**Kick-off: twin pallet stacker and dispenser**

We build special machines for pallet repair shops. A customer has two repair lines, and his people still stack mended pallets by hand. He needs a twin stacker and dispenser, one station for each line. Similar shops have asked, so plan for five plants a year.

**Interfaces**
- Pallets to EN 13698-1, 1200 x 800 x 144 mm, about 25 kg, travelling lengthwise.
- The repair tables are 700 mm high, on castors, 1200 mm apart between centres.
- 400 V three-phase, with 1500 W of electric drives in all; shop air at 6 bar.
- The control cabinet and the site's fence are separate jobs. The plant must connect to both.

**Targets**
- Each station holds 20 pallets, or 500 kg.
- Each stacks at least 180 pallets an hour.
- It accepts pallets set down up to 60 mm off centre, and detects new and weathered wood alike.
- A finished stack waits clear of the station until a fork truck fetches it.
- For dispensing, the table is rolled away and the truck sets a stack in.
- No stack may fall if air or power fails, or when someone presses stop. Each station has its own stop button.
- Floor space is 4 x 3 m, and nothing may stand above 4.6 m.
- It arrives on a lorry that takes 1500 kg, and goes in through a door 2 m wide and 2.5 m high.

**Conditions:** one shift, unheated hall, wood dust and splinters everywhere. The floor is concrete and may be drilled.

**Cost:** works cost of about €30,000 a plant, without cabinet and fence. The customer wants the first one working in his shop soon, so long lead times count against any idea.

---

## What 20 pallets and 20 seconds demand

A full stack weighs 500 kg, or 4,905 N, and is 20 × 144 = 2,880 mm high. At 180 pallets an hour, each cycle has 20 s. Pallets rock, so I let two diagonal supports carry a whole stack: 2,453 N each. I also allow its centre of mass to lie 100 mm off the lift's centre.

## Build the stack from below

| Question | Chosen | Alternative | Why it loses |
|---|---|---|---|
| Where to add a pallet | Under the stack, 276 mm of lift | On top | The last pallet rises 19 × 144 = 2,736 mm; there and back is 5.5 m each cycle, on a tall hoist |
| Lift drive | Air cylinder | Electric | Two lifts need 2 × 5,915 N × 0.125 m/s = 1,480 W before losses, and the transfers also need power |
| Holding the stack | Driven sliding bolts | Gravity dogs | Dogs let pallets up but not down, so they can't dispense |
| Moving pallets | Two chains under the outer runners | Driven rollers | Full-width rollers block the lift forks |
| Waiting place | Idle rollers | Driven conveyor | Two more drives, against both power and cost limits |

Forks raise the pallet until it carries the stack. Four bolts draw back, the lift rises one pallet height, and the bolts return under the new lowest deck. Dispensing reverses this.

## Fitting a lift under a 700 mm bed

The forks lie inside the pallet's end openings. Their tops are 92 mm above the chains, 8 mm below the cross boards, so pallets run in over them.

The load is 4,905 N plus an estimated 103 kg cradle, 5,915 N together. A 160 bore at 6 bar gives 12,060 N, or 10,850 N after seal losses. A 125 bore gives 6,630 N, which leaves only 12 % for acceleration and exhaust pressure. The 480 mm cylinder hangs from a flange at 502 mm and clears the floor by 22 mm.

The rod only pushes, through a spherical washer. Eight track rollers in four channels take the tilt. They stand 220 mm apart in height, so a stack 100 mm off centre gives 490 N m / 0.22 m = 2,230 N at each level.

## Bolts that hold without air

Each latch is a 40 mm bolt in two plain bushes. It reaches 45 mm under a centred deck. With the pallet 10 mm to one side, 30 mm of full diameter still bears. Withdrawn, it lies 5 mm behind the guides.

At the bush mouth, 2,453 N × 81 mm / 6,260 mm³ = 32 MPa. The slotted tail is weaker. If its tip takes the whole reaction, 3,430 N × 17 mm / 255 mm³ = about 230 MPa. S235 has no margin there, so the bolts are C45. A stack 100 mm off centre puts 4,905 × 550 / 900 = 3,000 N on one latch, and so 280 MPa on its tail. Normalised C45 yields at 305 MPa, which is too close: the bolts must be quenched and tempered, and fatigue at the slot worked out.

The latch cylinders run at 2 bar and pull 580 N. I estimate 850 N of friction under a full stack, still to be tested. A short stack grips less, so a relay allows withdrawal only at the two latching heights.

The pallet stop is the same bolt unit stood upright. One design thus serves ten places in the plant.

## Chains and their motor

Sliding friction of 0.3 needs 4,905 × 0.3 = 1,470 N. On 19-tooth sprockets of 57.9 mm pitch radius that is 85 N m. A 750 W motor with a 50:1 worm gives 184 N m and moves the chains at 10.1 m/min. Two motors use the full 1,500 W.

The shaft is 35 mm, in two sealed flange bearings. The chains run on polyethylene guides, and jack screws tension them. Roller tops lie 2 mm below the chains, which push a stack until its trailing end is past the stop.

## Two stations only 1200 mm apart

A latch unit reaches 685 mm from its station's centre, so facing units overlap. I place one side's latches at −270 and +390 mm and turn the other side half round. Facing units then pass with about 42 mm between them.

The gearmotors also share this gap. Each conveyor sits 60 mm outboard; on centre, its rail would run into the gearbox.

## Steering pallets and stacks

The side guides leave an 820 mm way, 10 mm of play each side, and flare by 30° at the entry. Above the latches, ribs slope back to guide posts 892 mm apart. The posts end at 4,100 mm; a raised full stack ends at 3,848 mm. They drop into sockets and leave a welded station 1,530 mm high for the door.

## Pieces for five plants a year

Nothing here can repay tooling, and €30,000 rules out much machining. The frame is therefore sawn tube and laser-cut plate, welded. One 70 × 70 × 4 tube makes the stations' legs, ties, posts and latch beams. In a latch beam, one latch gives 2,453 × 215 × 755 / 970 = 410 N m, or 26 MPa across the bolt holes.

| Pieces | Material | Process | What it asks of the shape |
|---|---|---|---|
| Legs, beams, ties, posts | S235 tube | Saw, drill, weld | Square ends, vents in closed tubes |
| Lugs, ribs, caps, carriage plates | S235 plate | Laser; some drilled or reamed | Flat outlines |
| Side panels, fork bars, conveyor rails | S235 | Laser, brake | One bend each |
| Latch blocks | S235 bar | Mill | Bore and cylinder face in one set-up |
| Latch bolts, shafts, idler axles | C45, for the bolts quenched and tempered | Turn, mill, grind | Plain diameters |
| Chain guides | HDPE plate | Router | Worked from above |
| Ducts | PVC trunking | Saw, drill | Straight lengths |

Cylinders, gearmotors, chains, sprockets, bearings, rollers, valves and sensors are bought. Rolling bearings are sealed against dust; the bolts' plain bushes are open to it and need wipers. In an unheated hall damp air can freeze in the valves, so the customer must tell us its dew point; it may need a dryer.

## Air, cables and the stop button

Each station has a rear plate with terminal box, valve terminal, dump valve and lockable filter regulator. Ducts run below the latch beams, down the rear legs, along one side tie and across the rear uprights. A keyed socket takes the cabinet's cable.

The stop button drops the motor starter, solenoids and dump valve. Check valves in the lift cylinder's ports then hold the load. The site's fence connects to the same safety relay.

## Assembly and service

Frames are welded and painted first. Chain guides, drive and stop unit follow, then the lift cylinder and cradle, latch units, guide posts and services. The second station is set beside the first, and the conveyors are levelled last. Bleed buttons lower the lift for service. They sit on the cylinder, under the load, so this must move to the rear plate, together with the release of the clamp named below. After a stop the check valves have no pilot air, so what opens them from there has to be worked out.

## Check against the brief

| Target | Verdict |
|---|---|
| Pallet, 700 mm height, 1200 mm centres | Met |
| 20 pallets, 500 kg | Met by calculation for lift and transfer; open for the latches until their fatigue is worked out |
| 180 an hour | To be tested: 7.5 s run-in + 4.4 s lifting + 1.0 s latching = 12.9 s |
| 60 mm off centre | To be tested: the mouth takes about 78 mm, but pallets must slide sideways on the chains |
| New and weathered wood | To be tested; sensors with background suppression |
| Waiting stack | Partly met, one per conveyor: its end stands 60 mm past the stop pin, though still over the drive sprockets; the next waits for the exit sensor. Will the customer accept that? If not, the transfer's gearmotor must drive the first rollers too, as the 1,500 W are used up |
| Stack set in by truck | To be tested: the entry flare stands 143 mm beyond the pallet's end, so the truck must set the stack down that far short; its middle is then 143 mm off the station's, on chain guides that reach 555 mm, and the chains draw it up to the stop pin. How hard a full stack meets the pin must be tested too |
| No falling stack, stop buttons | Latched stack met; not met for a stack on the lift, which sinks if a check valve leaks, until the clamp named below is in |
| 4 x 3 m, 4.6 m high | Met: 3.62 x 2.57 m, 4.11 m |
| Door | Met in sections: a station is 1.37 m wide and 1.53 m high |
| 1500 kg | To be tested: about 1,340 kg when the pieces are added up, still without tubes, cables and clamp |
| 400 V, 1500 W, 6 bar | Met |
| €30,000 | Not costed; common tube, no tooling, repeated bolt units and idle rollers serve it. Suppliers must still quote prices and lead times |

I accept these weak spots, all but the first and third:
- The lift has no rod lock, so a leaking check valve lets it sink. It needs a spring-applied clamp, opened by air, for more than 17,225 N: 5,915 N of load and cradle, and up to 11,310 N from air trapped above the piston; where that fits, with 22 mm left under the cylinder, has to be worked out.
- A gearbox can't be pulled off sideways between the stations. Its chains must be opened and the shaft group lowered.
- A pallet pressed hard against a guide post can catch a 2 mm lip at the top of the ribs, hang there as the lift lowers, and then drop. Each post needs a ramp above its rib.
- Chains and lift are open, so the plant must not run without the site's fence.

The model below still lacks the clamp, the lowering from the rear plate, the wipers, the ramps and the bolts' heat treatment, and I won't release it until all are in and the bolts' fatigue is worked out. Driven rollers aren't in it either; they wait for the customer's answer.

design.py (build123d, millimetres) builds the pieces and their assembly, and ends with product, the parts list, where each made piece names the folder of its shop programs. Its other words: bodies: what moves as one, the first standing still; joins: how the copies of a body hold; joints: a tree, each at 0 in the pose drawn; couples: gears, screws, belts and cables; cables: drawn only; order: each copy with the way it comes from, and how far; show: about six seconds of the product at work; carries: the load of its use; yearly: how many are made in a year; spec: the ratings, loads, sizes and flows of such a product; aside: pushed off its place meanwhile; drives: what moves each axis; tools: tool points with their payload. Part 1 of 3:

FILE: design.py
"""Twin pallet stacker and dispenser: two magazines with chain beds, each with its roller conveyor."""
import math

from build123d import *


# ---------------------------------------------------------------- plant
# x runs from the rollers to the entry; sizes count from the centre of one station.
STATION_PITCH = 1200
STATIONS = [(0, 1), (STATION_PITCH, -1)]  # y of the centre, and the side that carries the gearmotor
BED = 700  # top of the chains
BOTH = (-1, 1)
CORNERS = [(end, side) for end in BOTH for side in BOTH]
VENT = 6  # lets the air out of a tube that is welded shut
VENT_AT = 80
TIGHT = 0.06  # by which bushes are over their seats; the crush ribs of plastic caps and plugs are drawn as the same oversize

# ---------------------------------------------------------------- pallet, EN 13698-1
PALLET_L, PALLET_W, PALLET_H = 1200, 800, 144
BOARD_T, BOARD_WIDE, BOARD_NARROW = 22, 145, 100
OPENING = 100  # underside of the cross boards
STACKED = 12

# ---------------------------------------------------------------- welded frame
TUBE, TUBE_WALL = 70, 4
POST_X, POST_Y, LEG_Y = 520, 475, 435
INNER_X, OUTER_X = POST_X - TUBE / 2, POST_X + TUBE / 2
FOOT, FOOT_T, ANCHOR_HOLE, ANCHOR_AT = 160, 12, 14, 58  # for M12 anchors
BEAM_H, BEAM_WALL, BEAM_TOP, BEAM_HALF, BEAM_CAP_T = 80, 5, 676, 580, 4
BEAM_Z, BEAM_LOW = BEAM_TOP - BEAM_H / 2, BEAM_TOP - BEAM_H
END_TIE_Z, SIDE_TIE_Z = 151, 201
END_TIE_TOP, SIDE_TIE_TOP = END_TIE_Z + TUBE / 2, SIDE_TIE_Z + TUBE / 2
TIE_L = 2 * LEG_Y - TUBE
UPRIGHT_Y = {-1: 290, 1: 185}  # at the front and at the rear
GUSSET, GUSSET_T, GUSSET_TOE = 80, 8, 12
POST_TOP = 1452
LATCH_BEAM_TOP = 980
SLEEVE_D, SLEEVE_WALL = 20, 3  # welded in where a bolt goes through a tube
PANEL_T, PANEL_R, PANEL_H, PANEL_LOW = 4, 4, 220, 707
PANEL_FROM, PANEL_TO, FLARE, FLARE_L, FLARE_CORNER = -540, 600, 30, 160, 8
PANEL_Y = POST_Y - TUBE / 2  # its outer face
WAY, WAY_T, WAY_LEAD = 820, 12, 12  # between side guides and stack guides, which centre each pallet from the chains to above the latches
FUNNEL_LOW, FUNNEL_TOP, FUNNEL_TIP, FUNNEL_GAP = 1380, 1530, 0.5, 1.5  # here the stack guides slope back to the guide posts

# ---------------------------------------------------------------- guide posts
POLE, POLE_WALL = 40, 3
POLE_TOP, POLE_LOW = 4100, 1160  # room for twenty pallets
POLE_INSET = 9  # from the thick post's centre toward the stack
POLE_Y = POST_Y - POLE_INSET
POLE_PLATE_T, POLE_PLAY = 8, 0.75  # a side, for tube to EN 10219, which may be 0.5 over
SPIGOT = TUBE - 2 * TUBE_WALL - 2  # 0.5 under the least bore; the clamp screws push the spigots against the far wall, but they are drawn centred
SEAM_RELIEF = 8  # for the bead inside the thick post, whose seam faces outward
CLAMP_Z = (1230, 1390)  # clamp screws in the posts' rear faces
WELD_NUT_H = 10

# ---------------------------------------------------------------- chain transfer, ISO 606 12B-1
CHAIN_Y, PITCH, LINKS, TEETH = 350, 19.05, 162, 19
CHAIN_ROLLER, CHAIN_INSIDE, CHAIN_OUTSIDE, CHAIN_PIN, CHAIN_PIN_L = 12.07, 11.68, 15.62, 5.72, 22.7
CHAIN_H, CHAIN_PLATE_T, CHAIN_PLATE_AT = 16.13, 1.8, 8.76
PITCH_R = PITCH / 2 / math.sin(math.pi / TEETH)
SPROCKET_D, SPROCKET_T, SPROCKET_HUB, SPROCKET_L, SET_SCREW_AT = 124.3, 11.1, 80, 35, 17.5
SHAFT_X, SHAFT_Z = -700, 634
CENTRES = (LINKS - TEETH) * PITCH / 2
IDLER_X = SHAFT_X + CENTRES
RAIL_W = 60
GUIDE_W, GUIDE_T, RIDGE_W, RIDGE_H = 50, 7, 11, 2.8  # the chain's rollers run on the ridge
GUIDE_END_H, GUIDE_LEAD = 5, 30  # height and angle of the ramps that take the chain on
GUIDE_SCREWS = [(180 * k - 450, 16 * (-1) ** k) for k in range(6)]
NOSE_R, NOSE_X, TAIL_X = 58, -730, 680
BEARING_PLATE_T, GUARD_T, GUARD_Y = 15, 6, 315
SHAFT_D, SHAFT_FROM, SHAFT_L, SHAFT_SLOT = 35, -425, 1018, 42
GROOVE_D, GROOVE_W, CIRCLIP_T = 33, 1.6, 1.5  # DIN 471 for a 35 shaft
KEY_B, KEY_H, KEY_DEEP, KEY_TOP = 10, 8, 5, 20.8  # DIN 6885 A for a 35 shaft
SPROCKET_KEY, GEAR_KEY = 32, 100
SPROCKET_KEY_Y = CHAIN_Y + SPROCKET_T / 2 - SPROCKET_L / 2
UNIT_L, UNIT_W, UNIT_BOLTS, UNIT_FLANGE, UNIT_HUB = 161, 90, 130, 15, 34  # flange unit UCFL207
UNIT_MID, UNIT_SEAT, UNIT_RIM, UNIT_RING_L, UNIT_RING_TOP = 19, 72, 46.1, 42.9, 44.4
UNIT_Y = CHAIN_Y + RAIL_W / 2
UNIT_EAR = (UNIT_L - UNIT_BOLTS) / 2
UNIT_LEAN = math.asin((UNIT_W / 2 - UNIT_EAR) / (UNIT_BOLTS / 2))
DOWEL_D, DOWEL_L, DOWEL_X = 8, 24, 42  # each flange unit stops with its upper flanks on two dowels
DOWELS = [(end * DOWEL_X, ((UNIT_W + DOWEL_D) / 2 - DOWEL_X * math.sin(UNIT_LEAN)) / math.cos(UNIT_LEAN)) for end in BOTH]
IDLER_BORE, IDLER_RING, IDLER_W = 20, 29, 18
AXLE_L, AXLE_FLAT, AXLE_FLAT_L, JACK_Y, JACK_L = 110, 8, 24, 42, 150
TAKE_UP = (650, 690)  # the axle's travel in its slots
IDLER_SPACER_D, IDLER_SPACER_L = 28, 14.5

# ---------------------------------------------------------------- worm gearmotor, size 090 with IEC 80 B14
GEAR_Y, RATIO, MOTOR_RPM = 517, 50, 1400
GEAR_HALF, GEAR_BACK, GEAR_W, WORM_AT, MOTOR_AT = 103, 135, 130, 90, 130
GEAR_FACE, GEAR_BOSS, GEAR_PILOT, GEAR_HUB, GEAR_HUB_L, GEAR_BOLTS = 67, 150, 110, 50, 140, 130
GEAR_RIB_PITCH, GEAR_FEET, GEAR_FOOT_HOLE = 17, (140, 110), 13
WHEEL_D, WHEEL_W, WORM_D, WORM_L, WORM_SHAFT = 141, 30, 38, 70, 25
MOTOR_D, MOTOR_L, MOTOR_FLANGE, MOTOR_BOX, MOTOR_BOX_OUT, COWL_L = 156, 237, 120, 98, 124, 62
MOTOR_BOX_AT, MOTOR_GLAND_AT, GLAND_L = 102, 102, 22
ARM_T, ARM_R, ARM_L, ARM_EYE_R, ARM_ANGLE = 8, 85, 200, 24, -56
ARM_BUSH_D, ARM_BUSH_L = 25, 18
ARM_Y = GEAR_Y - GEAR_FACE - ARM_T / 2
ARM_PIN_X = SHAFT_X + ARM_L * math.cos(math.radians(ARM_ANGLE))
ARM_PIN_Z = SHAFT_Z + ARM_L * math.sin(math.radians(ARM_ANGLE))
LUG_T, LUG_R = 12, 24
SHAFT_SPACER_D, SHAFT_SPACER_L = 45, GEAR_Y - GEAR_HUB_L / 2 - UNIT_Y - UNIT_RING_TOP
GROOVE_Y = GEAR_Y + GEAR_HUB_L / 2

# ---------------------------------------------------------------- lift
LIFT_STROKE = 300
FORK_L, FORK_H, FORK_T, FORK_OUT, FORK_TOP = 1180, 100, 12, 280, 792
FORK_LOW = FORK_TOP - FORK_H
FORK_LEAD_L, FORK_LEAD_H = 40, 20  # ramp at the entry
FORK_KNEE, FORK_BEND, FORK_R, FORK_NOSE_L = 435, 15, 20, 150  # the entry ends are bent inward and steer a skewed pallet
FORK_TUBE_W, FORK_TUBE_H = 40, 70
YOKE, YOKE_WALL, YOKE_X, YOKE_CLEAR, YOKE_RIM = 60, 5, 70, 15, 8  # the yokes stay clear under the pallet's middle runner
YOKE_HALF, YOKE_LOW = FORK_OUT - FORK_T, FORK_TOP - OPENING - YOKE_CLEAR - YOKE
ROD_PLATE_T, ROD_PLATE_L, ROD_PLATE_W, ROD_HOLE = 15, 208, 272, 42
ROD_PLATE_LOW = YOKE_LOW - ROD_PLATE_T
CARRIAGE_T, CARRIAGE_Y, CARRIAGE_HALF, CARRIAGE_LOW, CARRIAGE_KNEE = 12, 130, 168, 98, 430
RIB_T, RIB_TOP_W, RIB_LOW_W, RIB_LOW, RIB_NOTCH = 8, 100, 20, 110, 14  # they brace the carriage plates against the yokes
TRACK_X, TRACK_Z = 140, (130, 350)
TRACK_D, TRACK_W, TRACK_AT, TRACK_STUD, TRACK_PLAY = 52.5, 20, 11, 20, 0.2  # combined track roller; an eccentric sets its axial roller to this play
CHANNEL_W, CHANNEL_H, CHANNEL_WALL, CHANNEL_Y, CHANNEL_LOW, CHANNEL_TOP = 65, 30, 6, 170.5, 90, 685
TRACK_H = CHANNEL_Y - CHANNEL_WALL - CARRIAGE_Y - TRACK_PLAY
LIFT_TIE_X = TRACK_X + CHANNEL_W / 2 + TUBE / 2
BIG_BORE, BIG_E, BIG_L, BIG_CAP, BIG_BOLTS, BIG_COLLAR, BIG_COLLAR_L = 160, 180, 480, 50, 140, 65, 50  # ISO 15552 cylinder of 160 bore
BIG_ROD, BIG_OUT, BIG_THREAD, BIG_THREAD_L, BIG_PORT, BIG_TIE_ROD = 40, 80, 36, 72, 26.44, 16
BARREL_R = BIG_BORE / 2 + 4
ROCKER_D, ROCKER_BORE, ROCKER_H, ROCKER_R, SEAT_H, ROCKER_PAIR_H = 68, 37, 14, 50, 12, 20  # spherical washer and seat DIN 6319 on the rod's shoulder
ROD_NUT_AF, ROD_NUT_H, ROD_FLOAT = 55, 36, 1  # the nut stays clear of the rod plate, so the cradle can rock and slide on the rod
CYLINDER_TOP = ROD_PLATE_LOW - ROCKER_PAIR_H - BIG_OUT
PISTON_H = BIG_L - 2 * BIG_CAP - LIFT_STROKE
MOUNT_W, MOUNT_T, MOUNT_SCREW_Y = 200, 20, 70

# ---------------------------------------------------------------- bolt units: four latches and the stop
LATCH_X = (-270, 390)  # on the near side; the far side is turned half round
BOLT_D, BOLT_STROKE, BOLT_OUT, BOLT_NOSE_D, BOLT_NOSE_L = 40, 60, 85, 30, 5  # drawn back, a latch lies 5 behind the stack guides
BOLT_PLAY = 0.04
COUPLING_M, COUPLING_THREAD_L, COUPLING_D, COUPLING_L, COUPLING_HEAD, COUPLING_HEAD_H = 10, 16, 12, 12, 18, 8  # shoulder screw ISO 7379 in the piston rod
SLOT_NECK, SLOT_W, SLOT_H, SLOT_DEEP = 14, 21, COUPLING_HEAD_H + 0.2, 18  # T-slot in the bolt's tail, in which the screw's head floats sideways
BLOCK_W, BLOCK_AXIS, BLOCK_OVER, BLOCK_L, BLOCK_FOOT_L, NECK, NECK_R = 80, 65, 40, 130, 85, 76, 8
BLOCK_SCREW_X, BLOCK_TAP_L, NECK_TAP_L = 22, 25, 15
BUSH_D, BUSH_L, BUSH_AT = 44, 40, (1, 42)
SMALL_E, SMALL_BOLTS, SMALL_ROD, SMALL_OUT, SMALL_PORT, SMALL_PORT_AT = 75.5, 56.5, 16, 8, 9.73, 8.2  # ISO 21287, 63 bore
SMALL_BORE, SMALL_L = 63, 49 + BOLT_STROKE
SMALL_CAP, SMALL_TAP_L = 2 * SMALL_PORT_AT, COUPLING_THREAD_L + 2
SMALL_PISTON = SMALL_L - 2 * SMALL_CAP - BOLT_STROKE
ROD_END = SMALL_OUT + BOLT_STROKE
BOLT_IN = BLOCK_L - ROD_END - COUPLING_L - COUPLING_HEAD_H + SLOT_DEEP
REED_L, REED_W, REED_H, GROOVE_DEEP, GROOVE_PITCH = 28, 5.2, 8, 4.5, 16
REEDS = [(way * GROOVE_PITCH, -SMALL_CAP - SMALL_PISTON / 2 - back) for way, back in zip(BOTH, (0, BOLT_STROKE))]  # over the piston when run out, and when drawn back
LATCH_Z = LATCH_BEAM_TOP + BLOCK_AXIS
STACK_Z = LATCH_Z + BOLT_D / 2 - PALLET_H + BOARD_T
PICK_UP, DROP = STACK_Z + OPENING - FORK_TOP, STACK_Z - BED  # the lift at which the forks meet the held stack, and its height over the chains
EASE = 25  # the stack is raised this far off the latches before they move
LIFT_REED_Z = [CYLINDER_TOP - BIG_L + BIG_CAP + PISTON_H / 2 + lift for lift in (0, PICK_UP + EASE - PALLET_H, PICK_UP + EASE)]  # down, lower and upper latching height
STOP_SCREW_Z = 618
STOP_X, STOP_Z = -OUTER_X - BLOCK_AXIS, STOP_SCREW_Z + TUBE / 2
SMALL_ELBOW = dict(thread=SMALL_PORT, thread_l=6, af=13, axis=14, reach=21, tube=6)
BIG_ELBOW = dict(thread=BIG_PORT, thread_l=12, af=32, axis=28, reach=40, tube=12)
PILOT_Y, PILOT_Z, PILOT_REACH, PILOT_HEAD = 12, 54, 26, 18  # the check valves' pilot ports

# ---------------------------------------------------------------- sensors, ducts and services
SENSOR_OUT, SENSOR_D, SENSOR_L, SENSOR_NOSE = 30, 18, 62, 26
SENSOR_Z = BED + BOARD_T / 2  # they look at the bottom board, which runs the pallet's whole length
SENSOR_Y = {-1: -123, 1: -148}  # at the stop; and at the entry, out of a skewed pallet's way
SENSOR_LUG_T, SENSOR_LUG_R, SENSOR_LUG_LOW = 6, 18, 615
CAPACITY = 20  # pallets in a magazine
STACK_LUG_L, STACK_LUG_Y = 25, 478  # for the sensors at the lowest and at the last pallet of a stack; a like lug holds the one under the rollers
FULL_Z = STACK_Z + (CAPACITY - 0.5) * PALLET_H
LEAD_HOLE, LEAD_BORE, LEAD_HOLE_Z = 12, 8, (FULL_Z - 100, POST_TOP + 70)  # the upper sensor's lead runs inside its guide post
DUCT_W, DUCT_H, DUCT_WALL, DUCT_HOLE, DRIVER_HOLE = 40, 30, 2, 25, 9
DUCT_CAP_L = 10
GROMMET_BORE, GROMMET_LIP, GROMMET_BARB = 21, 2, 0.45
SIDE_DUCT_Z = 880
SIDE_DUCT_FROM = {-1: -320, 1: -440}
SIDE_DUCT_SCREWS = (-180, 180)
DOWN_DUCT_X, DOWN_DUCT_Y, DOWN_DUCT_LOW = INNER_X - DUCT_W / 2, PANEL_Y + DUCT_H / 2, 305
DOWN_DUCT_SCREWS = (400, 780)
LOW_DUCT_FROM, LOW_DUCT_TO, CROSS_DUCT_Z = -320, 220, 265
CLIP_BORE, CLIP_T, CLIP_W, CLIP_SCREW = 10.2, 2, 12, 14  # for the motor's cable
CLIP_AXIS = CLIP_T + CLIP_BORE / 2
FRONT_CLIP_Y, SIDE_CLIP_X, SIDE_CLIP_ACROSS = 370, LOW_DUCT_FROM - 15, -10
BUTTON_BOX, BUTTON_BOX_H, BUTTON_BOX_DEEP, BUTTON_X, BUTTON_Z = 80, 95, 70, 545, 1215
BUTTON_SCREWS = [(-20, -25), (-20, 25)]
BUTTON_GLANDS = [(-12, 40), (14, 40)]
SERVICE_T, SERVICE_Y, SERVICE_Z = 6, (150, 650), (305, 555)  # the plate and all on it
SERVICE_X, SERVICE_FOOT = OUTER_X + SERVICE_T, 5
BOX_W, BOX_H, BOX_DEEP, BOX_AT = 150, 160, 100, (235, 465)
BOX_SCREWS = [(60 * a, 65 * b) for a, b in CORNERS]
BOX_GLANDS = [(22 * k - 55, out) for k in range(6) for out in (20, 40, 60, 80)]
TERMINAL_H, TERMINAL_DEEP = 64, 85
EARTH_AT, EARTH_RING_T, EARTH_NECK, EARTH_BARREL, EARTH_SLEEVE_L = (320, 317), 1, 13, 5.6, 13.5
VALVES_W, VALVES_H, VALVES_DEEP, VALVES_AT = 160, 100, 45, (402, 470)
VALVES_SCREWS = [(72 * a, 40 * b) for a, b in CORNERS]
VALVES_PORTS = [(20 * k - 50, out) for k in range(6) for out in (13, 33)]
VALVES_PLUG, AIR_OUT = (-71, -25, 23), 28
FILTER_W, FILTER_AT, FILTER_SCREWS = 54, (615, 470), [(-18, 42), (18, 42)]
DUMP_AT, DUMP_COIL = (542, 470), 30  # the dump valve is of the filter's series

# ---------------------------------------------------------------- roller conveyor
LANE_W, LANE_END, LANE_OUTBOARD = 1000, -790, 60  # set outboard to clear the gearmotors
ROLLERS, ROLLER_PITCH, ROLLER_EDGE = 26, 78, 40
LANE_L = (ROLLERS - 1) * ROLLER_PITCH + 2 * ROLLER_EDGE
LANE_X = LANE_END - LANE_L / 2
ROLLER_XS = [LANE_L / 2 - ROLLER_EDGE - k * ROLLER_PITCH for k in range(ROLLERS)]
ROLLER_D, ROLLER_WALL, ROLLER_AXLE, ROLLER_TAP_L = 50, 2, 17, 20
ROLLER_STEP = 2  # under the chains, so that these drive a stack until it is past the stop
ROLLER_Z = BED - ROLLER_STEP - ROLLER_D / 2
SIDE_H, SIDE_FLANGE, SIDE_T, SIDE_R, SIDE_LOW, SIDE_CORNER = 70, 55, 5, 5, 623, 15
LANE_INSIDE = LANE_W - 2 * SIDE_T  # the rails are clamped to gauge bars of this length while they are welded
AXLE_SPAN = LANE_INSIDE - 0.5  # the rollers' fitting length
CUP_L, CUP_RIM, AXLE_PROUD = 24, 3, 5.5  # the bolts clamp only the axle, and the bearings keep their end play
ROLLER_L = AXLE_SPAN - 2 * (CUP_RIM + AXLE_PROUD)
STAND, STAND_WALL, STAND_IN, STAND_LOW, NUT_PLATE_T = 50, 3, 315, 75, 20
END_STOP_W, END_STOP_H = 60, 120  # across the far end, so that no stack runs off
EXIT_Y = LANE_W / 2 - SIDE_FLANGE - STACK_LUG_L  # the exit sensor looks up between the middle rollers, which a pallet covers wherever it stands
STAND_TIE_H, STAND_TIE_Z = 30, 345
LEVELLER_D, LEVELLER_H, LEVELLER_STUD = 80, 35, 80
LEVELLER_LUG, LEVELLER_LUG_W, LEVELLER_LUG_T = 55, 36, 8  # for an M12 anchor in each foot

# ---------------------------------------------------------------- fasteners
HEX_HEAD = {8: (13, 5.3), 10: (16, 6.4), 12: (18, 7.5), 14: (21, 8.8)}  # ISO 4017: across flats, height
PAN_HEAD = {4: (8, 3.1)}  # ISO 7045
CAP_HEAD = {5: (8.5, 4), 6: (10, 5), 16: (24, 14)}  # ISO 4762: diameter, key
NUT = {8: (13, 6.8), 12: (18, 10.8), 16: (24, 14.8), 20: (30, 10)}  # ISO 4032; M20 is thin, ISO 4035
CLEAR = {4: 4.5, 5: 5.5, 6: 6.6, 10: 11, 12: 13.5, 16: 17.5}
SUNK_HEAD = 11.2  # ISO 10642 M5
LOCK_WASHER = {6: (11.8, 2.5, 1.6), 10: (18.1, 3.5, 2.2)}  # DIN 127 B: outside, width, thickness

LOW = (Align.CENTER, Align.CENTER, Align.MIN)
HIGH = (Align.CENTER, Align.CENTER, Align.MAX)
X, Y, Z = Vector(1, 0, 0), Vector(0, 1, 0), Vector(0, 0, 1)


def facing(way, x, y, z, across=None):
    """A place whose z axis points along way."""
    return Location(Plane((x, y, z), x_dir=across or (Z.cross(way) if abs(way.Z) < 0.5 else X), z_dir=way))


def upright(x, y, z, thickness):
    """The place of a plate that stands along x, with its middle at y."""
    return facing(-Y, x, y + thickness / 2, z)


def box_tube(w, h, wall, length, start=None):
    """A length of cold-formed tube along z, centred unless it has a start."""
    with BuildPart() as tube:
        with BuildSketch(Plane.XY.offset(-length / 2 if start is None else start)):
            RectangleRounded(w, h, 2 * wall)
            RectangleRounded(w - 2 * wall, h - 2 * wall, wall, mode=Mode.SUBTRACT)
        extrude(amount=length)
    return tube.part


def trunking(w, h, start, end):
    with BuildPart() as duct:
        with BuildSketch(Plane.XY.offset(start)):
            Rectangle(w, h)
            Rectangle(w - 2 * DUCT_WALL, h - 2 * DUCT_WALL, mode=Mode.SUBTRACT)
        extrude(amount=end - start)
    return duct.part


def hexagon(af, height):
    with BuildPart() as prism:
        with BuildSketch():
            RegularPolygon(af / 2, 6, major_radius=False)
        extrude(amount=height)
    return prism.part


# ================================================================ welded frame
def make_foot_plate():
    with BuildPart() as plate:
        with BuildSketch():
            RectangleRounded(FOOT, FOOT, 10)
            with Locations((-ANCHOR_AT, -ANCHOR_AT), (ANCHOR_AT, ANCHOR_AT)):
                Circle(ANCHOR_HOLE / 2, mode=Mode.SUBTRACT)
        extrude(amount=FOOT_T)
    return plate.part


def make_leg():
    with BuildPart() as leg:
        add(box_tube(TUBE, TUBE, TUBE_WALL, BEAM_LOW - FOOT_T, FOOT_T))
        with Locations(*[facing(-X, -TUBE / 2, side * (DOWN_DUCT_Y - LEG_Y), DOWN_DUCT_SCREWS[0]) for side in BOTH]):
            Hole(4 / 2, 2 * TUBE_WALL)  # M4 for the duct
    return leg.part


def make_cross_tie():
    with BuildPart() as tie:
        add(box_tube(TUBE, TUBE, TUBE_WALL, TIE_L))
        with Locations(*[facing(Y, 0, TUBE / 2, side * (FRONT_CLIP_Y - CLIP_SCREW)) for side in BOTH]):
            Hole(4 / 2, 2 * TUBE_WALL)  # M4 for the cable clip; they also vent the tube
    return tie.part


def make_side_tie():
    with BuildPart() as tie:
        add(box_tube(TUBE, TUBE, TUBE_WALL, 2 * INNER_X))
        with Locations(*[facing(Y, 0, TUBE / 2, end * UPRIGHT_Y[1]) for end in BOTH]):
            Hole(4 / 2, 2 * TUBE_WALL)  # M4 for the duct
        with Locations(facing(Y, SIDE_CLIP_ACROSS + CLIP_SCREW, TUBE / 2, SIDE_CLIP_X)):
            Hole(4 / 2, 2 * TUBE_WALL)  # M4 for the cable clip
    return tie.part


def make_upright():
    with BuildPart() as post:
        add(box_tube(TUBE, TUBE, TUBE_WALL, BEAM_LOW - END_TIE_TOP, END_TIE_TOP))
        with Locations(facing(-X, -TUBE / 2, 0, CROSS_DUCT_Z)):
            Hole(4 / 2, 2 * TUBE_WALL)  # M4 for the duct
    return post.part


def make_cross_beam():
    with BuildPart() as beam:
        add(box_tube(TUBE, BEAM_H, BEAM_WALL, 2 * (BEAM_HALF - BEAM_CAP_T)))
        with Locations(*[facing(X, 0, STOP_SCREW_Z - BEAM_Z, side * BLOCK_SCREW_X) for side in BOTH]):
            Hole(SLEEVE_D / 2, TUBE)  # for the stop
        with Locations(facing(-Y, 0, -BEAM_H / 2, VENT_AT)):
            Hole(VENT / 2, 2 * BEAM_WALL)
    return beam.part


def make_beam_cap():
    with BuildPart() as cap:
        with BuildSketch():
            RectangleRounded(TUBE - 2, BEAM_H - 2, 2 * BEAM_WALL - 1)
        extrude(amount=BEAM_CAP_T)
    return cap.part


def make_gusset():
    with BuildPart() as gusset:
        with BuildSketch():
            with BuildLine():
                Polyline((GUSSET, -GUSSET_TOE), (GUSSET, 0), (GUSSET_TOE, 0), (0, -GUSSET_TOE), (0, -GUSSET), (GUSSET_TOE, -GUSSET))
                RadiusArc((GUSSET_TOE, -GUSSET), (GUSSET, -GUSSET_TOE), 2 * GUSSET)
            make_face()
        extrude(amount=GUSSET_T)
    return gusset.part


def make_chain_rail():
    with BuildPart() as rail:
        add(box_tube(RAIL_W, BEAM_H, BEAM_WALL, 2 * INNER_X))
        with Locations(*[facing(Y, y, BEAM_H / 2, x) for x, y in GUIDE_SCREWS]):
            Hole(5 / 2, 2 * BEAM_WALL)  # M5 for the chain guide
    return rail.part


def nose(centre, root):
    """A plate's outline from the cross beam at root out to a round end; the shaft's height is y = 0."""
    with BuildSketch() as outline:
        with Locations((centre, 0)):
            Circle(NOSE_R)
        with Locations(((centre + root) / 2, 0)):
            Rectangle(abs(root - centre), 2 * NOSE_R)
    return outline.sketch


def shaft_slot():
    """The drive shaft comes up into its plates from below."""
    with BuildSketch() as slot:
        with Locations((0, -NOSE_R)):
            SlotCenterToCenter(2 * NOSE_R, SHAFT_SLOT, rotation=90)
    return slot.sketch


def make_bearing_plate():
    with BuildPart() as plate:
        with BuildSketch():
            add(nose(NOSE_X - SHAFT_X, -OUTER_X - SHAFT_X))
            add(shaft_slot(), mode=Mode.SUBTRACT)
        extrude(amount=BEARING_PLATE_T)
        with GridLocations(UNIT_BOLTS, 0, 2, 1):
            Hole(14 / 2)  # M14 for the flange unit UCFL207
        with Locations(*DOWELS):
            Hole(DOWEL_D / 2)  # reamed
    return plate.part


def make_guard_plate():
    with BuildPart() as plate:
        with BuildSketch():
            add(nose(NOSE_X - SHAFT_X, -OUTER_X - SHAFT_X))
            add(shaft_slot(), mode=Mode.SUBTRACT)
        extrude(amount=GUARD_T)
    return plate.part


def make_take_up_plate():
    with BuildPart() as plate:
        with BuildSketch():
            add(nose(TAIL_X - OUTER_X, 0))
            with Locations((sum(TAKE_UP) / 2 - OUTER_X, 0)):
                SlotCenterToCenter(TAKE_UP[1] - TAKE_UP[0], IDLER_BORE + 0.6, mode=Mode.SUBTRACT)
        extrude(amount=GUARD_T)
    return plate.part


def make_torque_lug():
    reach = -OUTER_X - ARM_PIN_X
    with BuildPart() as lug:
        with BuildSketch():
            Circle(LUG_R)
            Rectangle(reach, 2 * LUG_R, align=(Align.MIN, Align.CENTER))
        extrude(amount=LUG_T)
        Hole(12 / 2)  # M12
    return lug.part


def make_sensor_lug():
    drop, top = SENSOR_Z - SENSOR_LUG_LOW, SENSOR_Z - BEAM_TOP + 2 * BEAM_WALL
    with BuildPart() as lug:
        with BuildSketch():
            Circle(SENSOR_LUG_R)
            Polygon((-SENSOR_LUG_R, 0), (-SENSOR_LUG_R, -drop), (SENSOR_OUT, -drop), (SENSOR_OUT, -top), (SENSOR_LUG_R, -top + SENSOR_OUT - SENSOR_LUG_R), (SENSOR_LUG_R, 0), align=None)
            Circle(SENSOR_D / 2 + 0.25, mode=Mode.SUBTRACT)  # M18 sensor
        extrude(amount=SENSOR_LUG_T)
    return lug.part


def make_stack_lug():
    with BuildPart() as lug:
        with BuildSketch():
            Circle(SENSOR_LUG_R)
            Rectangle(2 * SENSOR_LUG_R, STACK_LUG_L, align=(Align.CENTER, Align.MAX))
            Circle(SENSOR_D / 2 + 0.25, mode=Mode.SUBTRACT)  # M18 sensor
        extrude(amount=SENSOR_LUG_T)
    return lug.part


def make_post():
    with BuildPart() as post:
        add(box_tube(TUBE, TUBE, TUBE_WALL, POST_TOP - BEAM_TOP, BEAM_TOP))
        with Locations(*[facing(X, TUBE / 2, 0, z) for z in CLAMP_Z]):
            Hole(CLEAR[12] / 2, 2 * TUBE_WALL)
        with Locations(*[facing(-X, -TUBE / 2, side * (POST_Y - DOWN_DUCT_Y), DOWN_DUCT_SCREWS[1]) for side in BOTH]):
            Hole(4 / 2, 2 * TUBE_WALL)  # M4 for the duct
    return post.part


def make_button_post():
    with BuildPart() as post:
        add(make_post())
        with Locations(*[facing(-Y, BUTTON_X + x - POST_X, -TUBE / 2, BUTTON_Z + z) for x, z in BUTTON_SCREWS]):
            Hole(4 / 2, 2 * TUBE_WALL)  # M4 for the button box
    return post.part


def make_far_button_post():
    with BuildPart() as post:
        add(mirror(make_button_post(), Plane.XZ, mode=Mode.PRIVATE))
    return post.part


def make_latch_beam():
    with BuildPart() as beam:
        add(box_tube(TUBE, TUBE, TUBE_WALL, 2 * INNER_X))
        with Locations(*[facing(Y, 0, 0, x + side * BLOCK_SCREW_X) for x in LATCH_X for side in BOTH]):
            Hole(SLEEVE_D / 2, TUBE)
        with Locations(facing(-Y, 0, -TUBE / 2, 0)):
            Hole(VENT / 2, 2 * TUBE_WALL)
    return beam.part


def make_crush_sleeve():
    return sleeve(SLEEVE_D, SLEEVE_D - 2 * SLEEVE_WALL, TUBE)


def side_panel(side):
    """Its outer face is y = 0; the entry end flares outward."""
    turn = math.radians(FLARE)
    radius = PANEL_R + PANEL_T / 2
    middle = -side * PANEL_T / 2
    knee = (PANEL_TO + radius * math.sin(turn), middle + side * radius * (1 - math.cos(turn)))
    with BuildPart() as panel:
        with BuildLine() as path:
            Line((PANEL_FROM, middle), (PANEL_TO, middle))
            TangentArc((PANEL_TO, middle), knee, tangent=(1, 0))
            PolarLine(knee, FLARE_L, side * FLARE)
        with BuildSketch(Plane.YZ.offset(PANEL_FROM)):
            with Locations((middle, PANEL_H / 2)):
                Rectangle(PANEL_T, PANEL_H)
        sweep(path=path.wire())
        fillet(panel.edges().filter_by(lambda edge: abs(edge.length - PANEL_T) < 0.01).group_by(Axis.X)[-1], FLARE_CORNER)
        with Locations(*[facing(Y, x, 0, SIDE_DUCT_Z - PANEL_LOW) for x in SIDE_DUCT_SCREWS]):
            Hole(4 / 2, 2 * PANEL_T)  # M4 for the duct
    return panel.part


def make_near_panel():
    return side_panel(-1)


def make_far_panel():
    with BuildPart() as panel:
        add(mirror(side_panel(-1), Plane.XZ, mode=Mode.PRIVATE))
    return panel.part


def make_side_guide():
    """Its back, y = 0, lies on the panel's inner face and follows the flare."""
    wide, lean = PANEL_Y - PANEL_T - WAY / 2, math.tan(math.radians(FLARE / 2))
    knee, face_knee = Vector(PANEL_TO + (PANEL_R + PANEL_T) * lean, 0), Vector(PANEL_TO + (PANEL_R + PANEL_T + wide) * lean, wide)
    flare = X.rotate(Axis.Z, -FLARE) * (FLARE_L - WAY_T)
    with BuildPart() as guide:
        with BuildSketch() as outline:
            Polygon((PANEL_FROM, 0), knee, knee + flare, face_knee + flare, face_knee, (PANEL_FROM + WAY_LEAD, wide), (PANEL_FROM, wide - WAY_LEAD), align=None)
            fillet(outline.vertices().sort_by_distance(face_knee)[0], 60)
            fillet(outline.vertices().sort_by(Axis.X)[-1], 15)
        extrude(amount=WAY_T)
    return guide.part


def make_stack_guide():
    """It stands on the side guide, with its back on panel and post; x counts from the station's centre line, y from the floor."""
    low, panel, over_panel, over_post = PANEL_LOW + WAY_T, PANEL_Y - PANEL_T, PANEL_LOW + PANEL_H + FUNNEL_GAP, POST_TOP + FUNNEL_GAP
    back = POLE_Y - POLE / 2 - FUNNEL_GAP
    with BuildPart() as guide:
        with BuildSketch() as outline:
            Polygon((WAY / 2, low), (panel, low), (panel, over_panel), (PANEL_Y, over_panel), (PANEL_Y, over_post), (back, over_post),
                    (back, FUNNEL_TOP), (back - FUNNEL_TIP, FUNNEL_TOP), (WAY / 2, FUNNEL_LOW), align=None)
            fillet(outline.vertices().sort_by_distance((WAY / 2, FUNNEL_LOW))[0], 200)
        extrude(amount=WAY_T)
    return guide.part


def make_guide_channel():
    with BuildPart() as channel:
        with BuildSketch(Plane.XY.offset(CHANNEL_LOW)):
            Rectangle(CHANNEL_W, CHANNEL_H, align=(Align.CENTER, Align.MIN))
            with Locations((0, CHANNEL_WALL)):
                Rectangle(CHANNEL_W - 2 * CHANNEL_WALL, CHANNEL_H, align=(Align.CENTER, Align.MIN), mode=Mode.SUBTRACT)
        extrude(amount=CHANNEL_TOP - CHANNEL_LOW)
    return channel.part


def make_cylinder_bearer():
    with BuildPart() as bearer:
        add(box_tube(TUBE, TUBE, TUBE_WALL, 2 * CHANNEL_Y))
        with Locations(*[facing(Y, 0, 0, side * MOUNT_SCREW_Y) for side in BOTH]):
            Hole(SLEEVE_D / 2, TUBE)
    return bearer.part


SERVICE_SCREWS = [(at[0] + y, at[1] + z) for at, screws in ((BOX_AT, BOX_SCREWS), (VALVES_AT, VALVES_SCREWS), (DUMP_AT, FILTER_SCREWS), (FILTER_AT, FILTER_SCREWS)) for y, z in screws]


def make_service_plate():
    with BuildPart() as plate:
        with BuildSketch():
            with Locations((sum(SERVICE_Y) / 2, sum(SERVICE_Z) / 2)):
                RectangleRounded(SERVICE_Y[1] - SERVICE_Y[0], SERVICE_Z[1] - SERVICE_Z[0], 10)
        extrude(amount=SERVICE_T)
        with Locations(*SERVICE_SCREWS):
            Hole(5 / 2)  # M5
        with Locations(EARTH_AT):
            Hole(6 / 2)  # M6 for the frame's earth, on a spot left bare
    return plate.part


# ================================================================ guide posts
def make_guide_post():
    return box_tube(POLE, POLE, POLE_WALL, POLE_TOP - POLE_LOW, POLE_LOW)


def make_sensor_post():
    with BuildPart() as post:
        add(make_guide_post())
        with Locations(*[facing(X, POLE / 2, 0, z) for z in LEAD_HOLE_Z]):
            Hole(LEAD_HOLE / 2, POLE_WALL)
    return post.part


def pole_collar(size, corner):
    """Its mouth opens toward -y, the stack; the guide post is laid in from there."""
    with BuildSketch() as collar:
        RectangleRounded(size, size, corner)
        with Locations((0, POLE / 2 - POLE_INSET)):
            RectangleRounded(POLE + 2 * POLE_PLAY, size, POLE_WALL, align=(Align.CENTER, Align.MAX), mode=Mode.SUBTRACT)
    return collar.sketch


def make_post_cap():
    with BuildPart() as cap:
        with BuildSketch():
            add(pole_collar(TUBE, 2 * TUBE_WALL))
        extrude(amount=POLE_PLATE_T)
    return cap.part


def make_post_spigot():
    with BuildPart() as spigot:
        with BuildSketch():
            add(pole_collar(SPIGOT, TUBE_WALL + 2))
            with Locations((0, (SPIGOT + SEAM_RELIEF) / 2)):
                Circle(SEAM_RELIEF, mode=Mode.SUBTRACT)
        extrude(amount=POLE_PLATE_T)
    return spigot.part


def make_post_plug():
    with BuildPart() as plug:
        with BuildSketch():
            RectangleRounded(POLE, POLE, 2 * POLE_WALL)
        extrude(amount=5)
        fillet(plug.faces().sort_by(Axis.Z)[-1].edges(), 2)
        with BuildSketch():
            RectangleRounded(POLE - 2 * POLE_WALL + TIGHT, POLE - 2 * POLE_WALL + TIGHT, POLE_WALL + 0.2)
            RectangleRounded(POLE - 4 * POLE_WALL, POLE - 4 * POLE_WALL, 1, mode=Mode.SUBTRACT)
        extrude(amount=-13)
    return plug.part


# ================================================================ lift
def fork_outline():
    """Up to the knee; its belly closes the ends of the yoke tubes."""
    half, deep = YOKE_X + YOKE / 2 + YOKE_RIM, FORK_LOW - YOKE_LOW + YOKE_RIM
    with BuildSketch() as outline:
        Polygon((-FORK_L / 2, 0), (-half - deep, 0), (-half, -deep), (half, -deep), (half + deep, 0), (FORK_KNEE, 0), (FORK_KNEE, FORK_H), (-FORK_L / 2, FORK_H), align=None)
        fillet(outline.vertices().filter_by(lambda v: abs(v.X) < FORK_KNEE - 1 or (v.X < 0 and v.Y > 0)), 10)
    return outline.sketch


def fork_nose():
    with BuildSketch() as outline:
        Polygon((0, 0), (FORK_NOSE_L, 0), (FORK_NOSE_L, FORK_H - FORK_LEAD_H), (FORK_NOSE_L - FORK_LEAD_L, FORK_H), (0, FORK_H), align=None)
        fillet(outline.vertices().filter_by(lambda v: v.X > 0), 10)
    return outline.sketch


def make_far_fork_bar():
    """Its nose is bent toward +z, the station's middle."""
    knee = Axis((FORK_KNEE, 0, FORK_T + FORK_R), -Y)
    along, across = X.rotate(Axis.Y, -FORK_BEND), Z.rotate(Axis.Y, -FORK_BEND)
    with BuildPart() as bar:
        with BuildSketch():
            add(fork_outline())
        extrude(amount=FORK_T)
        revolve(bar.faces().sort_by(Axis.X)[-1], knee, FORK_BEND)
        with BuildSketch(Plane(knee.position - across * (FORK_T + FORK_R), x_dir=along, z_dir=across)):
            add(fork_nose())
        extrude(amount=FORK_T, dir=across)
    return bar.part


def make_fork_bar():
    with BuildPart() as bar:
        add(mirror(make_far_fork_bar(), Plane.XY.offset(FORK_T / 2), mode=Mode.PRIVATE))
    return bar.part


def make_fork_tube():
    return box_tube(FORK_TUBE_W, FORK_TUBE_H, TUBE_WALL, FORK_L / 2 + FORK_KNEE, -FORK_L / 2)


def make_yoke_tube():
    return box_tube(YOKE, YOKE, YOKE_WALL, 2 * YOKE_HALF)


def make_rod_plate():
    with BuildPart() as plate:
        with BuildSketch():
            RectangleRounded(ROD_PLATE_L, ROD_PLATE_W, 8)
            Circle(ROD_HOLE / 2, mode=Mode.SUBTRACT)  # the rod floats in it
        extrude(amount=ROD_PLATE_T)
    return plate.part


def make_carriage_plate():
    neck = ROD_PLATE_L / 2 - CARRIAGE_T
    with BuildPart() as plate:
        with BuildSketch() as outline:
            Polygon((-CARRIAGE_HALF, CARRIAGE_LOW), (CARRIAGE_HALF, CARRIAGE_LOW), (CARRIAGE_HALF, CARRIAGE_KNEE), (neck, ROD_PLATE_LOW), (-neck, ROD_PLATE_LOW), (-CARRIAGE_HALF, CARRIAGE_KNEE), align=None)
            fillet(outline.vertices().filter_by(lambda v: v.Y < ROD_PLATE_LOW - 1), 20)
        extrude(amount=CARRIAGE_T)
        with Locations(*[(end * TRACK_X, z) for end in BOTH for z in TRACK_Z]):
            Hole(TRACK_STUD / 2)  # reamed for the rollers' studs
    return plate.part


def make_carriage_rib():
    """Its back, x = 0, lies on the carriage plate; the notch clears the rod plate and its bead."""
    with BuildPart() as rib:
        with BuildSketch() as outline:
            Polygon((0, RIB_LOW), (RIB_LOW_W, RIB_LOW), (RIB_TOP_W, YOKE_LOW), (RIB_NOTCH, YOKE_LOW), (RIB_NOTCH, ROD_PLATE_LOW), (0, ROD_PLATE_LOW - RIB_NOTCH), align=None)
            fillet(outline.vertices().sort_by_distance((RIB_LOW_W, RIB_LOW))[0], 10)
        extrude(amount=RIB_T)
    return rib.part


def make_cylinder_plate():
    with BuildPart() as plate:
        with BuildSketch():
            RectangleRounded(2 * LIFT_TIE_X + TUBE, MOUNT_W, 15)
            Circle(BIG_COLLAR / 2 + 0.25, mode=Mode.SUBTRACT)  # ISO 15552 centring collar
        extrude(amount=MOUNT_T)
        with GridLocations(BIG_BOLTS, BIG_BOLTS, 2, 2):
            Hole(CLEAR[16] / 2)
        with GridLocations(2 * LIFT_TIE_X, 2 * MOUNT_SCREW_Y, 2, 2):
            Hole(CLEAR[12] / 2)
    return plate.part


def make_lift_cylinder():
    """Its front face is z = 0, its ports face +x."""
    with BuildPart() as body:
        with BuildSketch(Plane.XY.offset(-BIG_CAP), Plane.XY.offset(-BIG_L)):
            RectangleRounded(BIG_E, BIG_E, 18)
        extrude(amount=BIG_CAP)
        with BuildSketch(Plane.XY.offset(-BIG_CAP)):  # barrel and tie rods
            Circle(BARREL_R)
            Circle(BIG_BORE / 2, mode=Mode.SUBTRACT)
            with GridLocations(BIG_BOLTS, BIG_BOLTS, 2, 2):
                Circle(BIG_TIE_ROD / 2)
        extrude(amount=2 * BIG_CAP - BIG_L)
        Cylinder(BIG_COLLAR / 2, BIG_COLLAR_L, align=LOW)
        Hole(BIG_ROD / 2 + 0.05, BIG_CAP + 1)
        with GridLocations(BIG_BOLTS, BIG_BOLTS, 2, 2):
            Hole(16 / 2, 24)
        with Locations(*[facing(X, BIG_E / 2, 0, z) for z in (-BIG_CAP / 2, BIG_CAP / 2 - BIG_L)]):
            Hole(BIG_PORT / 2, 16)
            Hole(6, 30)
        with Locations((BIG_E / 2 - 28, 0, -BIG_L / 2)):  # from each port into the barrel
            Cylinder(7, BIG_L - BIG_CAP + 16, mode=Mode.SUBTRACT)
    return body.part


def make_lift_rod():
    with BuildPart() as rod:
        with Locations((0, 0, BIG_CAP - BIG_L)):
            Cylinder(BIG_BORE / 2 - 0.1, PISTON_H, align=LOW)
            Cylinder(BIG_ROD / 2, BIG_L - BIG_CAP + BIG_OUT, align=LOW)
        with Locations((0, 0, BIG_OUT)):
            Cylinder(BIG_THREAD / 2, BIG_THREAD_L, align=LOW)
        chamfer(rod.faces().sort_by(Axis.Z)[-1].edges(), 1.5)
    return rod.part


def make_lift_reed():
    """It clips round a tie rod, on the z axis, and lies on the barrel, toward +x."""
    with BuildPart() as reed:
        with Locations((-2, 0, 0)):
            Box(22, 20, REED_L, align=(Align.MIN, Align.CENTER, Align.CENTER))
        Hole(BIG_TIE_ROD / 2)
        with Locations((BIG_BOLTS / math.sqrt(2), 0, 0)):
            Cylinder(BARREL_R, REED_L, mode=Mode.SUBTRACT)
    return reed.part


def rocker_ball():
    """The sphere on which washer and seat meet; the rod's shoulder is z = 0."""
    with BuildPart() as ball:
        with Locations((0, 0, ROCKER_H - math.sqrt(ROCKER_R ** 2 - (ROCKER_BORE / 2) ** 2))):
            Sphere(ROCKER_R)
    return ball.part


def make_rod_washer():
    with BuildPart() as washer:
        add(sleeve(ROCKER_D, ROCKER_BORE, ROCKER_PAIR_H))
        add(rocker_ball(), mode=Mode.INTERSECT)
    return washer.part


def make_rod_seat():
    with BuildPart() as seat:
        with Locations((0, 0, ROCKER_PAIR_H - SEAT_H)):
            add(sleeve(ROCKER_D, ROD_HOLE, SEAT_H))
        add(rocker_ball(), mode=Mode.SUBTRACT)
    return seat.part


def make_rod_nut():
    with BuildPart() as nut:
        add(hexagon(ROD_NUT_AF, 2 * ROD_NUT_H / 3))
        Cylinder(ROD_NUT_AF / 2 - 1, ROD_NUT_H, align=LOW)  # the collar holds the nylon ring
        fillet(nut.edges().group_by(Axis.Z)[-1], 4)
        Hole(BIG_THREAD / 2)
    return nut.part


def make_track_stud():
    """Its shoulder bears on z = 0; the axial roller stands out at its end."""
    with BuildPart() as stud:
        Cylinder(TRACK_STUD / 2, CARRIAGE_T + NUT[20][1] + 3, align=HIGH)
        chamfer(stud.faces().sort_by(Axis.Z)[0].edges(), 1)
        Cylinder(20, TRACK_AT - 0.2, align=LOW)
        Cylinder(15, TRACK_AT + TRACK_W + 0.2, align=LOW)
        with Locations((0, 0, TRACK_AT + TRACK_W + 0.2)):
            Cylinder(17, 1, align=LOW)
        with Locations(facing(X, 0, 0, TRACK_H - 10)):
            Cylinder(10, 14)
    return stud.part


def make_track_ring():
    with BuildPart() as ring:
        with Locations((0, 0, TRACK_AT)):
            Cylinder(TRACK_D / 2, TRACK_W, align=LOW)
        chamfer(ring.edges().filter_by(GeomType.CIRCLE), 1.5)
        Hole(15.05)
    return ring.part


# ================================================================ bolt units; the block's mouth is z = 0, its foot faces -y
def make_latch_block():
    with BuildPart() as block:
        with BuildSketch():
            with Locations((0, (BLOCK_OVER - BLOCK_AXIS) / 2)):
                Rectangle(BLOCK_W, BLOCK_OVER + BLOCK_AXIS)
        extrude(amount=-BLOCK_FOOT_L)
        with BuildSketch():
            RectangleRounded(NECK, NECK, NECK_R)
        extrude(amount=-BLOCK_L)
        Hole(BUSH_D / 2)  # H7 for the bushes
        chamfer(block.faces().sort_by(Axis.Z)[-1].inner_wires()[0].edges(), 1)
        with Locations(*[facing(-Z, a * SMALL_BOLTS / 2, b * SMALL_BOLTS / 2, -BLOCK_L) for a, b in CORNERS]):
            Hole(6 / 2, NECK_TAP_L)  # M6 on the ISO 21287 pattern
        with Locations(*[facing(-Y, side * BLOCK_SCREW_X, -BLOCK_AXIS, -TUBE / 2) for side in BOTH]):
            Hole(12 / 2, BLOCK_TAP_L)  # M12
    return block.part


def make_latch_bolt():
    r = (BOLT_D - BOLT_PLAY) / 2
    with BuildPart() as bolt:
        with BuildSketch(Plane.XZ):
            Polygon((0, -BOLT_IN), (r - 1, -BOLT_IN), (r, 1 - BOLT_IN), (r, BOLT_OUT - BOLT_NOSE_L), (BOLT_NOSE_D / 2, BOLT_OUT), (0, BOLT_OUT), align=None)
        revolve(axis=Axis.Z)
        with Locations((0, 0, SLOT_DEEP - BOLT_IN)):  # the T-slot
            Box(BOLT_D, SLOT_NECK, SLOT_DEEP, align=HIGH, mode=Mode.SUBTRACT)
            Box(BOLT_D, SLOT_W, SLOT_H, align=HIGH, mode=Mode.SUBTRACT)
    return bolt.part


def make_coupling_screw():
    """Its shoulder seats on z = 0."""
    with BuildPart() as screw:
        Cylinder(COUPLING_M / 2, COUPLING_THREAD_L, align=HIGH)
        Cylinder(COUPLING_D / 2, COUPLING_L, align=LOW)
        with Locations((0, 0, COUPLING_L)):
            Cylinder(COUPLING_HEAD / 2, COUPLING_HEAD_H, align=LOW)
        chamfer(screw.edges().group_by(Axis.Z)[0] + screw.edges().group_by(Axis.Z)[-1], 0.7)
        with Locations((0, 0, COUPLING_L + COUPLING_HEAD_H - 5)):
            add(hexagon(6, 5), mode=Mode.SUBTRACT)
    return screw.part


def make_latch_bush():
    with BuildPart() as bush:
        Cylinder((BUSH_D + TIGHT) / 2, BUSH_L, align=HIGH)
        Hole(BOLT_D / 2)
        chamfer(bush.edges().filter_by(GeomType.CIRCLE), 0.4)
    return bush.part

def make_latch_cylinder():
    """Its front face is z = 0, its ports face +y."""
    cap, half = SMALL_CAP, SMALL_E / 2
    with BuildPart() as body:
        with BuildSketch(Plane.XY.offset(-cap), Plane.XY.offset(-SMALL_L)):
            RectangleRounded(SMALL_E, SMALL_E, 7.5)
        extrude(amount=cap)
        with BuildSketch(Plane.XY.offset(-cap)):  # the barrel
            RectangleRounded(SMALL_E - 0.6, SMALL_E - 0.6, 7.5)
            Circle(SMALL_BORE / 2, mode=Mode.SUBTRACT)
        extrude(amount=2 * cap - SMALL_L)
        with BuildSketch():  # sensor grooves on three sides
            with PolarLocations(half, 3, 180, 270):
                with GridLocations(0, GROOVE_PITCH, 1, 3):
                    Rectangle(2 * GROOVE_DEEP, REED_W)
        extrude(amount=-SMALL_L, mode=Mode.SUBTRACT)
        Hole(SMALL_ROD / 2 + 0.05, cap + 1)
        with GridLocations(SMALL_BOLTS, SMALL_BOLTS, 2, 2):
            Hole(6.8 / 2)
        with Locations(*[facing(Y, 0, half, z) for z in (-SMALL_PORT_AT, SMALL_PORT_AT - SMALL_L)]):
            Hole(SMALL_PORT / 2, 7.5)
            Hole(2, 14)
        with Locations((0, half - 14, -SMALL_L / 2)):  # from each port into the barrel
            Cylinder(2.5, SMALL_L - cap + 6, mode=Mode.SUBTRACT)
        with Locations(facing(-Z, 0, 0, -SMALL_L)):
            CounterBoreHole(6, 22, 1, 2)
    return body.part


def make_latch_rod():
    with BuildPart() as rod:
        with Locations((0, 0, -SMALL_CAP)):
            Cylinder(SMALL_BORE / 2 - 0.1, SMALL_PISTON, align=HIGH)
            Cylinder(SMALL_ROD / 2, ROD_END + SMALL_CAP, align=LOW)
        with Locations((0, 0, ROD_END)):
            Hole(COUPLING_M / 2, SMALL_TAP_L)
            with GridLocations(13 + SMALL_ROD, 0, 2, 1):
                Box(SMALL_ROD, SMALL_ROD, SMALL_OUT - 1, align=HIGH, mode=Mode.SUBTRACT)  # spanner flats
    return rod.part


def make_latch_reed():
    with BuildPart() as reed:
        with Locations((0, GROOVE_DEEP - SMALL_E / 2 - REED_H / 2, 0)):
            Box(REED_W, REED_H, REED_L)
    return reed.part


def make_elbow(thread, thread_l, af, axis, reach, tube):
    """It seats on z = 0 and takes its tube from +x; the throttle screw is on top."""
    with BuildPart() as elbow:
        Cylinder(thread / 2, thread_l, align=HIGH)
        add(hexagon(af, axis / 3))
        Cylinder(af / 2 - 0.2, 1.6 * axis, align=LOW)
        Cylinder(af / 4, 1.9 * axis, align=LOW)
        with Locations(facing(X, reach, 0, axis)):
            Cylinder(tube / 2 + 3, reach, align=HIGH)
            Hole(tube / 2 + 0.1, reach / 2)
            Hole(tube / 3, reach)
        with Locations((0, 0, axis + tube / 2)):  # the air's way down into the port
            Cylinder(tube / 3 + 0.5, axis + tube / 2 + thread_l, align=HIGH, mode=Mode.SUBTRACT)
    return elbow.part


def make_lift_elbow():
    """A throttle with a piloted check valve; one small port taps its own line, the other takes pilot air from the cylinder's other end."""
    with BuildPart() as elbow:
        add(make_elbow(**BIG_ELBOW))
        with Locations((0, 0, PILOT_Z)):
            Box(BIG_ELBOW["af"], 3 * PILOT_Y, PILOT_HEAD)
            with GridLocations(0, 1.5 * PILOT_Y, 1, 2):  # throttle screw and bleed button
                Cylinder(6, PILOT_HEAD - 2, align=LOW)
        with Locations(*[facing(X, PILOT_REACH, side * PILOT_Y, PILOT_Z) for side in BOTH]):
            Cylinder(5.5, PILOT_REACH, align=HIGH)
            Hole(6.2 / 2, 12)
    return elbow.part


# ================================================================ chain transfer
def make_chain_guide():
    with BuildPart() as guide:
        Box(2 * OUTER_X, GUIDE_W, GUIDE_T, align=LOW)
        Box(2 * OUTER_X, RIDGE_W, GUIDE_T + RIDGE_H, align=LOW)
        rise = GUIDE_T + RIDGE_H - GUIDE_END_H
        with BuildSketch(Plane.XZ) as ramps:
            Polygon((OUTER_X, GUIDE_END_H), (OUTER_X, GUIDE_END_H + rise), (OUTER_X - rise / math.tan(math.radians(GUIDE_LEAD)), GUIDE_END_H + rise), align=None)
            mirror(ramps.sketch_local, Plane.YZ)
        extrude(amount=GUIDE_W, both=True, mode=Mode.SUBTRACT)
        with Locations(*[(x, y, GUIDE_T) for x, y in GUIDE_SCREWS]):
            CounterSinkHole(CLEAR[5] / 2, SUNK_HEAD / 2, counter_sink_angle=90)
    return guide.part


KEYWAYS = [(-SPROCKET_KEY_Y, SPROCKET_KEY), (SPROCKET_KEY_Y, SPROCKET_KEY), (GEAR_Y, GEAR_KEY)]


def make_drive_shaft():
    """It lies along x, which counts from the station's centre line toward the gearmotor."""
    with BuildPart() as shaft:
        with Locations(facing(X, SHAFT_FROM, 0, 0)):
            Cylinder(SHAFT_D / 2, SHAFT_L, align=LOW)
        chamfer(shaft.edges().filter_by(GeomType.CIRCLE), 1)
        with BuildSketch(Plane.XY.offset(SHAFT_D / 2 - KEY_DEEP)):
            for at, length in KEYWAYS:
                with Locations((at, 0)):
                    SlotOverall(length, KEY_B)
        extrude(amount=KEY_DEEP, mode=Mode.SUBTRACT)
        with BuildSketch(Plane.YZ.offset(GROOVE_Y)):  # for the circlip
            Circle(SHAFT_D)
            Circle(GROOVE_D / 2, mode=Mode.SUBTRACT)
        extrude(amount=GROOVE_W, mode=Mode.SUBTRACT)
    return shaft.part


def sleeve(outside, bore, length):
    with BuildPart() as ring:
        Cylinder(outside / 2, length, align=LOW)
        Hole(bore / 2)
    return ring.part


def make_shaft_spacer():
    return sleeve(SHAFT_SPACER_D, SHAFT_D + 0.5, SHAFT_SPACER_L)


def make_bearing_dowel():
    with BuildPart() as dowel:
        Cylinder(DOWEL_D / 2, DOWEL_L, align=LOW)
        chamfer(dowel.edges().filter_by(GeomType.CIRCLE), 0.8)
    return dowel.part


def make_idler_spacer():
    return sleeve(IDLER_SPACER_D, IDLER_BORE + 0.5, IDLER_SPACER_L)


def make_circlip():
    inner, back, lug, lug_w, gap, eye = GROOVE_D / 2, 3.9, 5.6, 5, 5, 2.5  # DIN 471
    across = (gap + lug_w) / 2
    with BuildPart() as ring:
        with BuildSketch() as flat:
            with Locations((0, 0.2 * back)):
                Circle(inner + 0.8 * back)
            with Locations((-across, -0.6 * inner), (across, -0.6 * inner)):
                Rectangle(lug_w, inner + lug, align=(Align.CENTER, Align.MAX))
            Circle(inner + lug, mode=Mode.INTERSECT)
            Circle(inner, mode=Mode.SUBTRACT)
            Rectangle(gap, inner + 2 * lug, align=(Align.CENTER, Align.MAX), mode=Mode.SUBTRACT)
            fillet(flat.vertices(), 0.15 * back)
            with Locations(*[(side * across, -math.sqrt((inner + lug - eye) ** 2 - across ** 2)) for side in BOTH]):
                Circle(eye / 2, mode=Mode.SUBTRACT)  # for the pliers
        extrude(amount=CIRCLIP_T)
    return ring.part


def make_idler_axle():
    """It lies along x; the jack screws' lock nuts bear on the flats."""
    with BuildPart() as axle:
        with Locations(facing(X, 0, 0, 0)):
            Cylinder(IDLER_BORE / 2, AXLE_L)
        chamfer(axle.edges().filter_by(GeomType.CIRCLE), 1)
        with Locations(*[(end * AXLE_L / 2, 0, AXLE_FLAT) for end in BOTH]):
            Box(2 * AXLE_FLAT_L, IDLER_BORE, IDLER_BORE, align=LOW, mode=Mode.SUBTRACT)
        with GridLocations(2 * JACK_Y, 0, 2, 1):
            Hole(8 / 2)  # M8
    return axle.part


def make_torque_arm():
    lean = math.asin((ARM_R - ARM_EYE_R) / ARM_L)
    flanks = [(at + r * math.sin(lean), side * r * math.cos(lean)) for at, r, side in ((0, ARM_R, -1), (ARM_L, ARM_EYE_R, -1), (ARM_L, ARM_EYE_R, 1), (0, ARM_R, 1))]
    with BuildPart() as arm:
        with BuildSketch():
            Circle(ARM_R)
            with Locations((ARM_L, 0)):
                Circle(ARM_EYE_R)
            Polygon(*flanks, align=None)
            Circle(GEAR_PILOT / 2 + 0.2, mode=Mode.SUBTRACT)  # the gearbox's pilot
        extrude(amount=ARM_T)
        with PolarLocations(GEAR_BOLTS / 2, 4, 45 - ARM_ANGLE):
            Hole(CLEAR[10] / 2)
        with Locations((ARM_L, 0)):
            Hole(ARM_BUSH_D / 2)  # reamed for the bush
    return arm.part


def make_arm_bush():
    return sleeve(ARM_BUSH_D + TIGHT, 12.2, ARM_BUSH_L)


def make_key(length):
    with BuildPart() as key:
        with BuildSketch():
            SlotOverall(length, KEY_B)
        extrude(amount=KEY_H)
        chamfer(key.faces().sort_by(Axis.Z)[0].edges() + key.faces().sort_by(Axis.Z)[-1].edges(), 0.5)
    return key.part
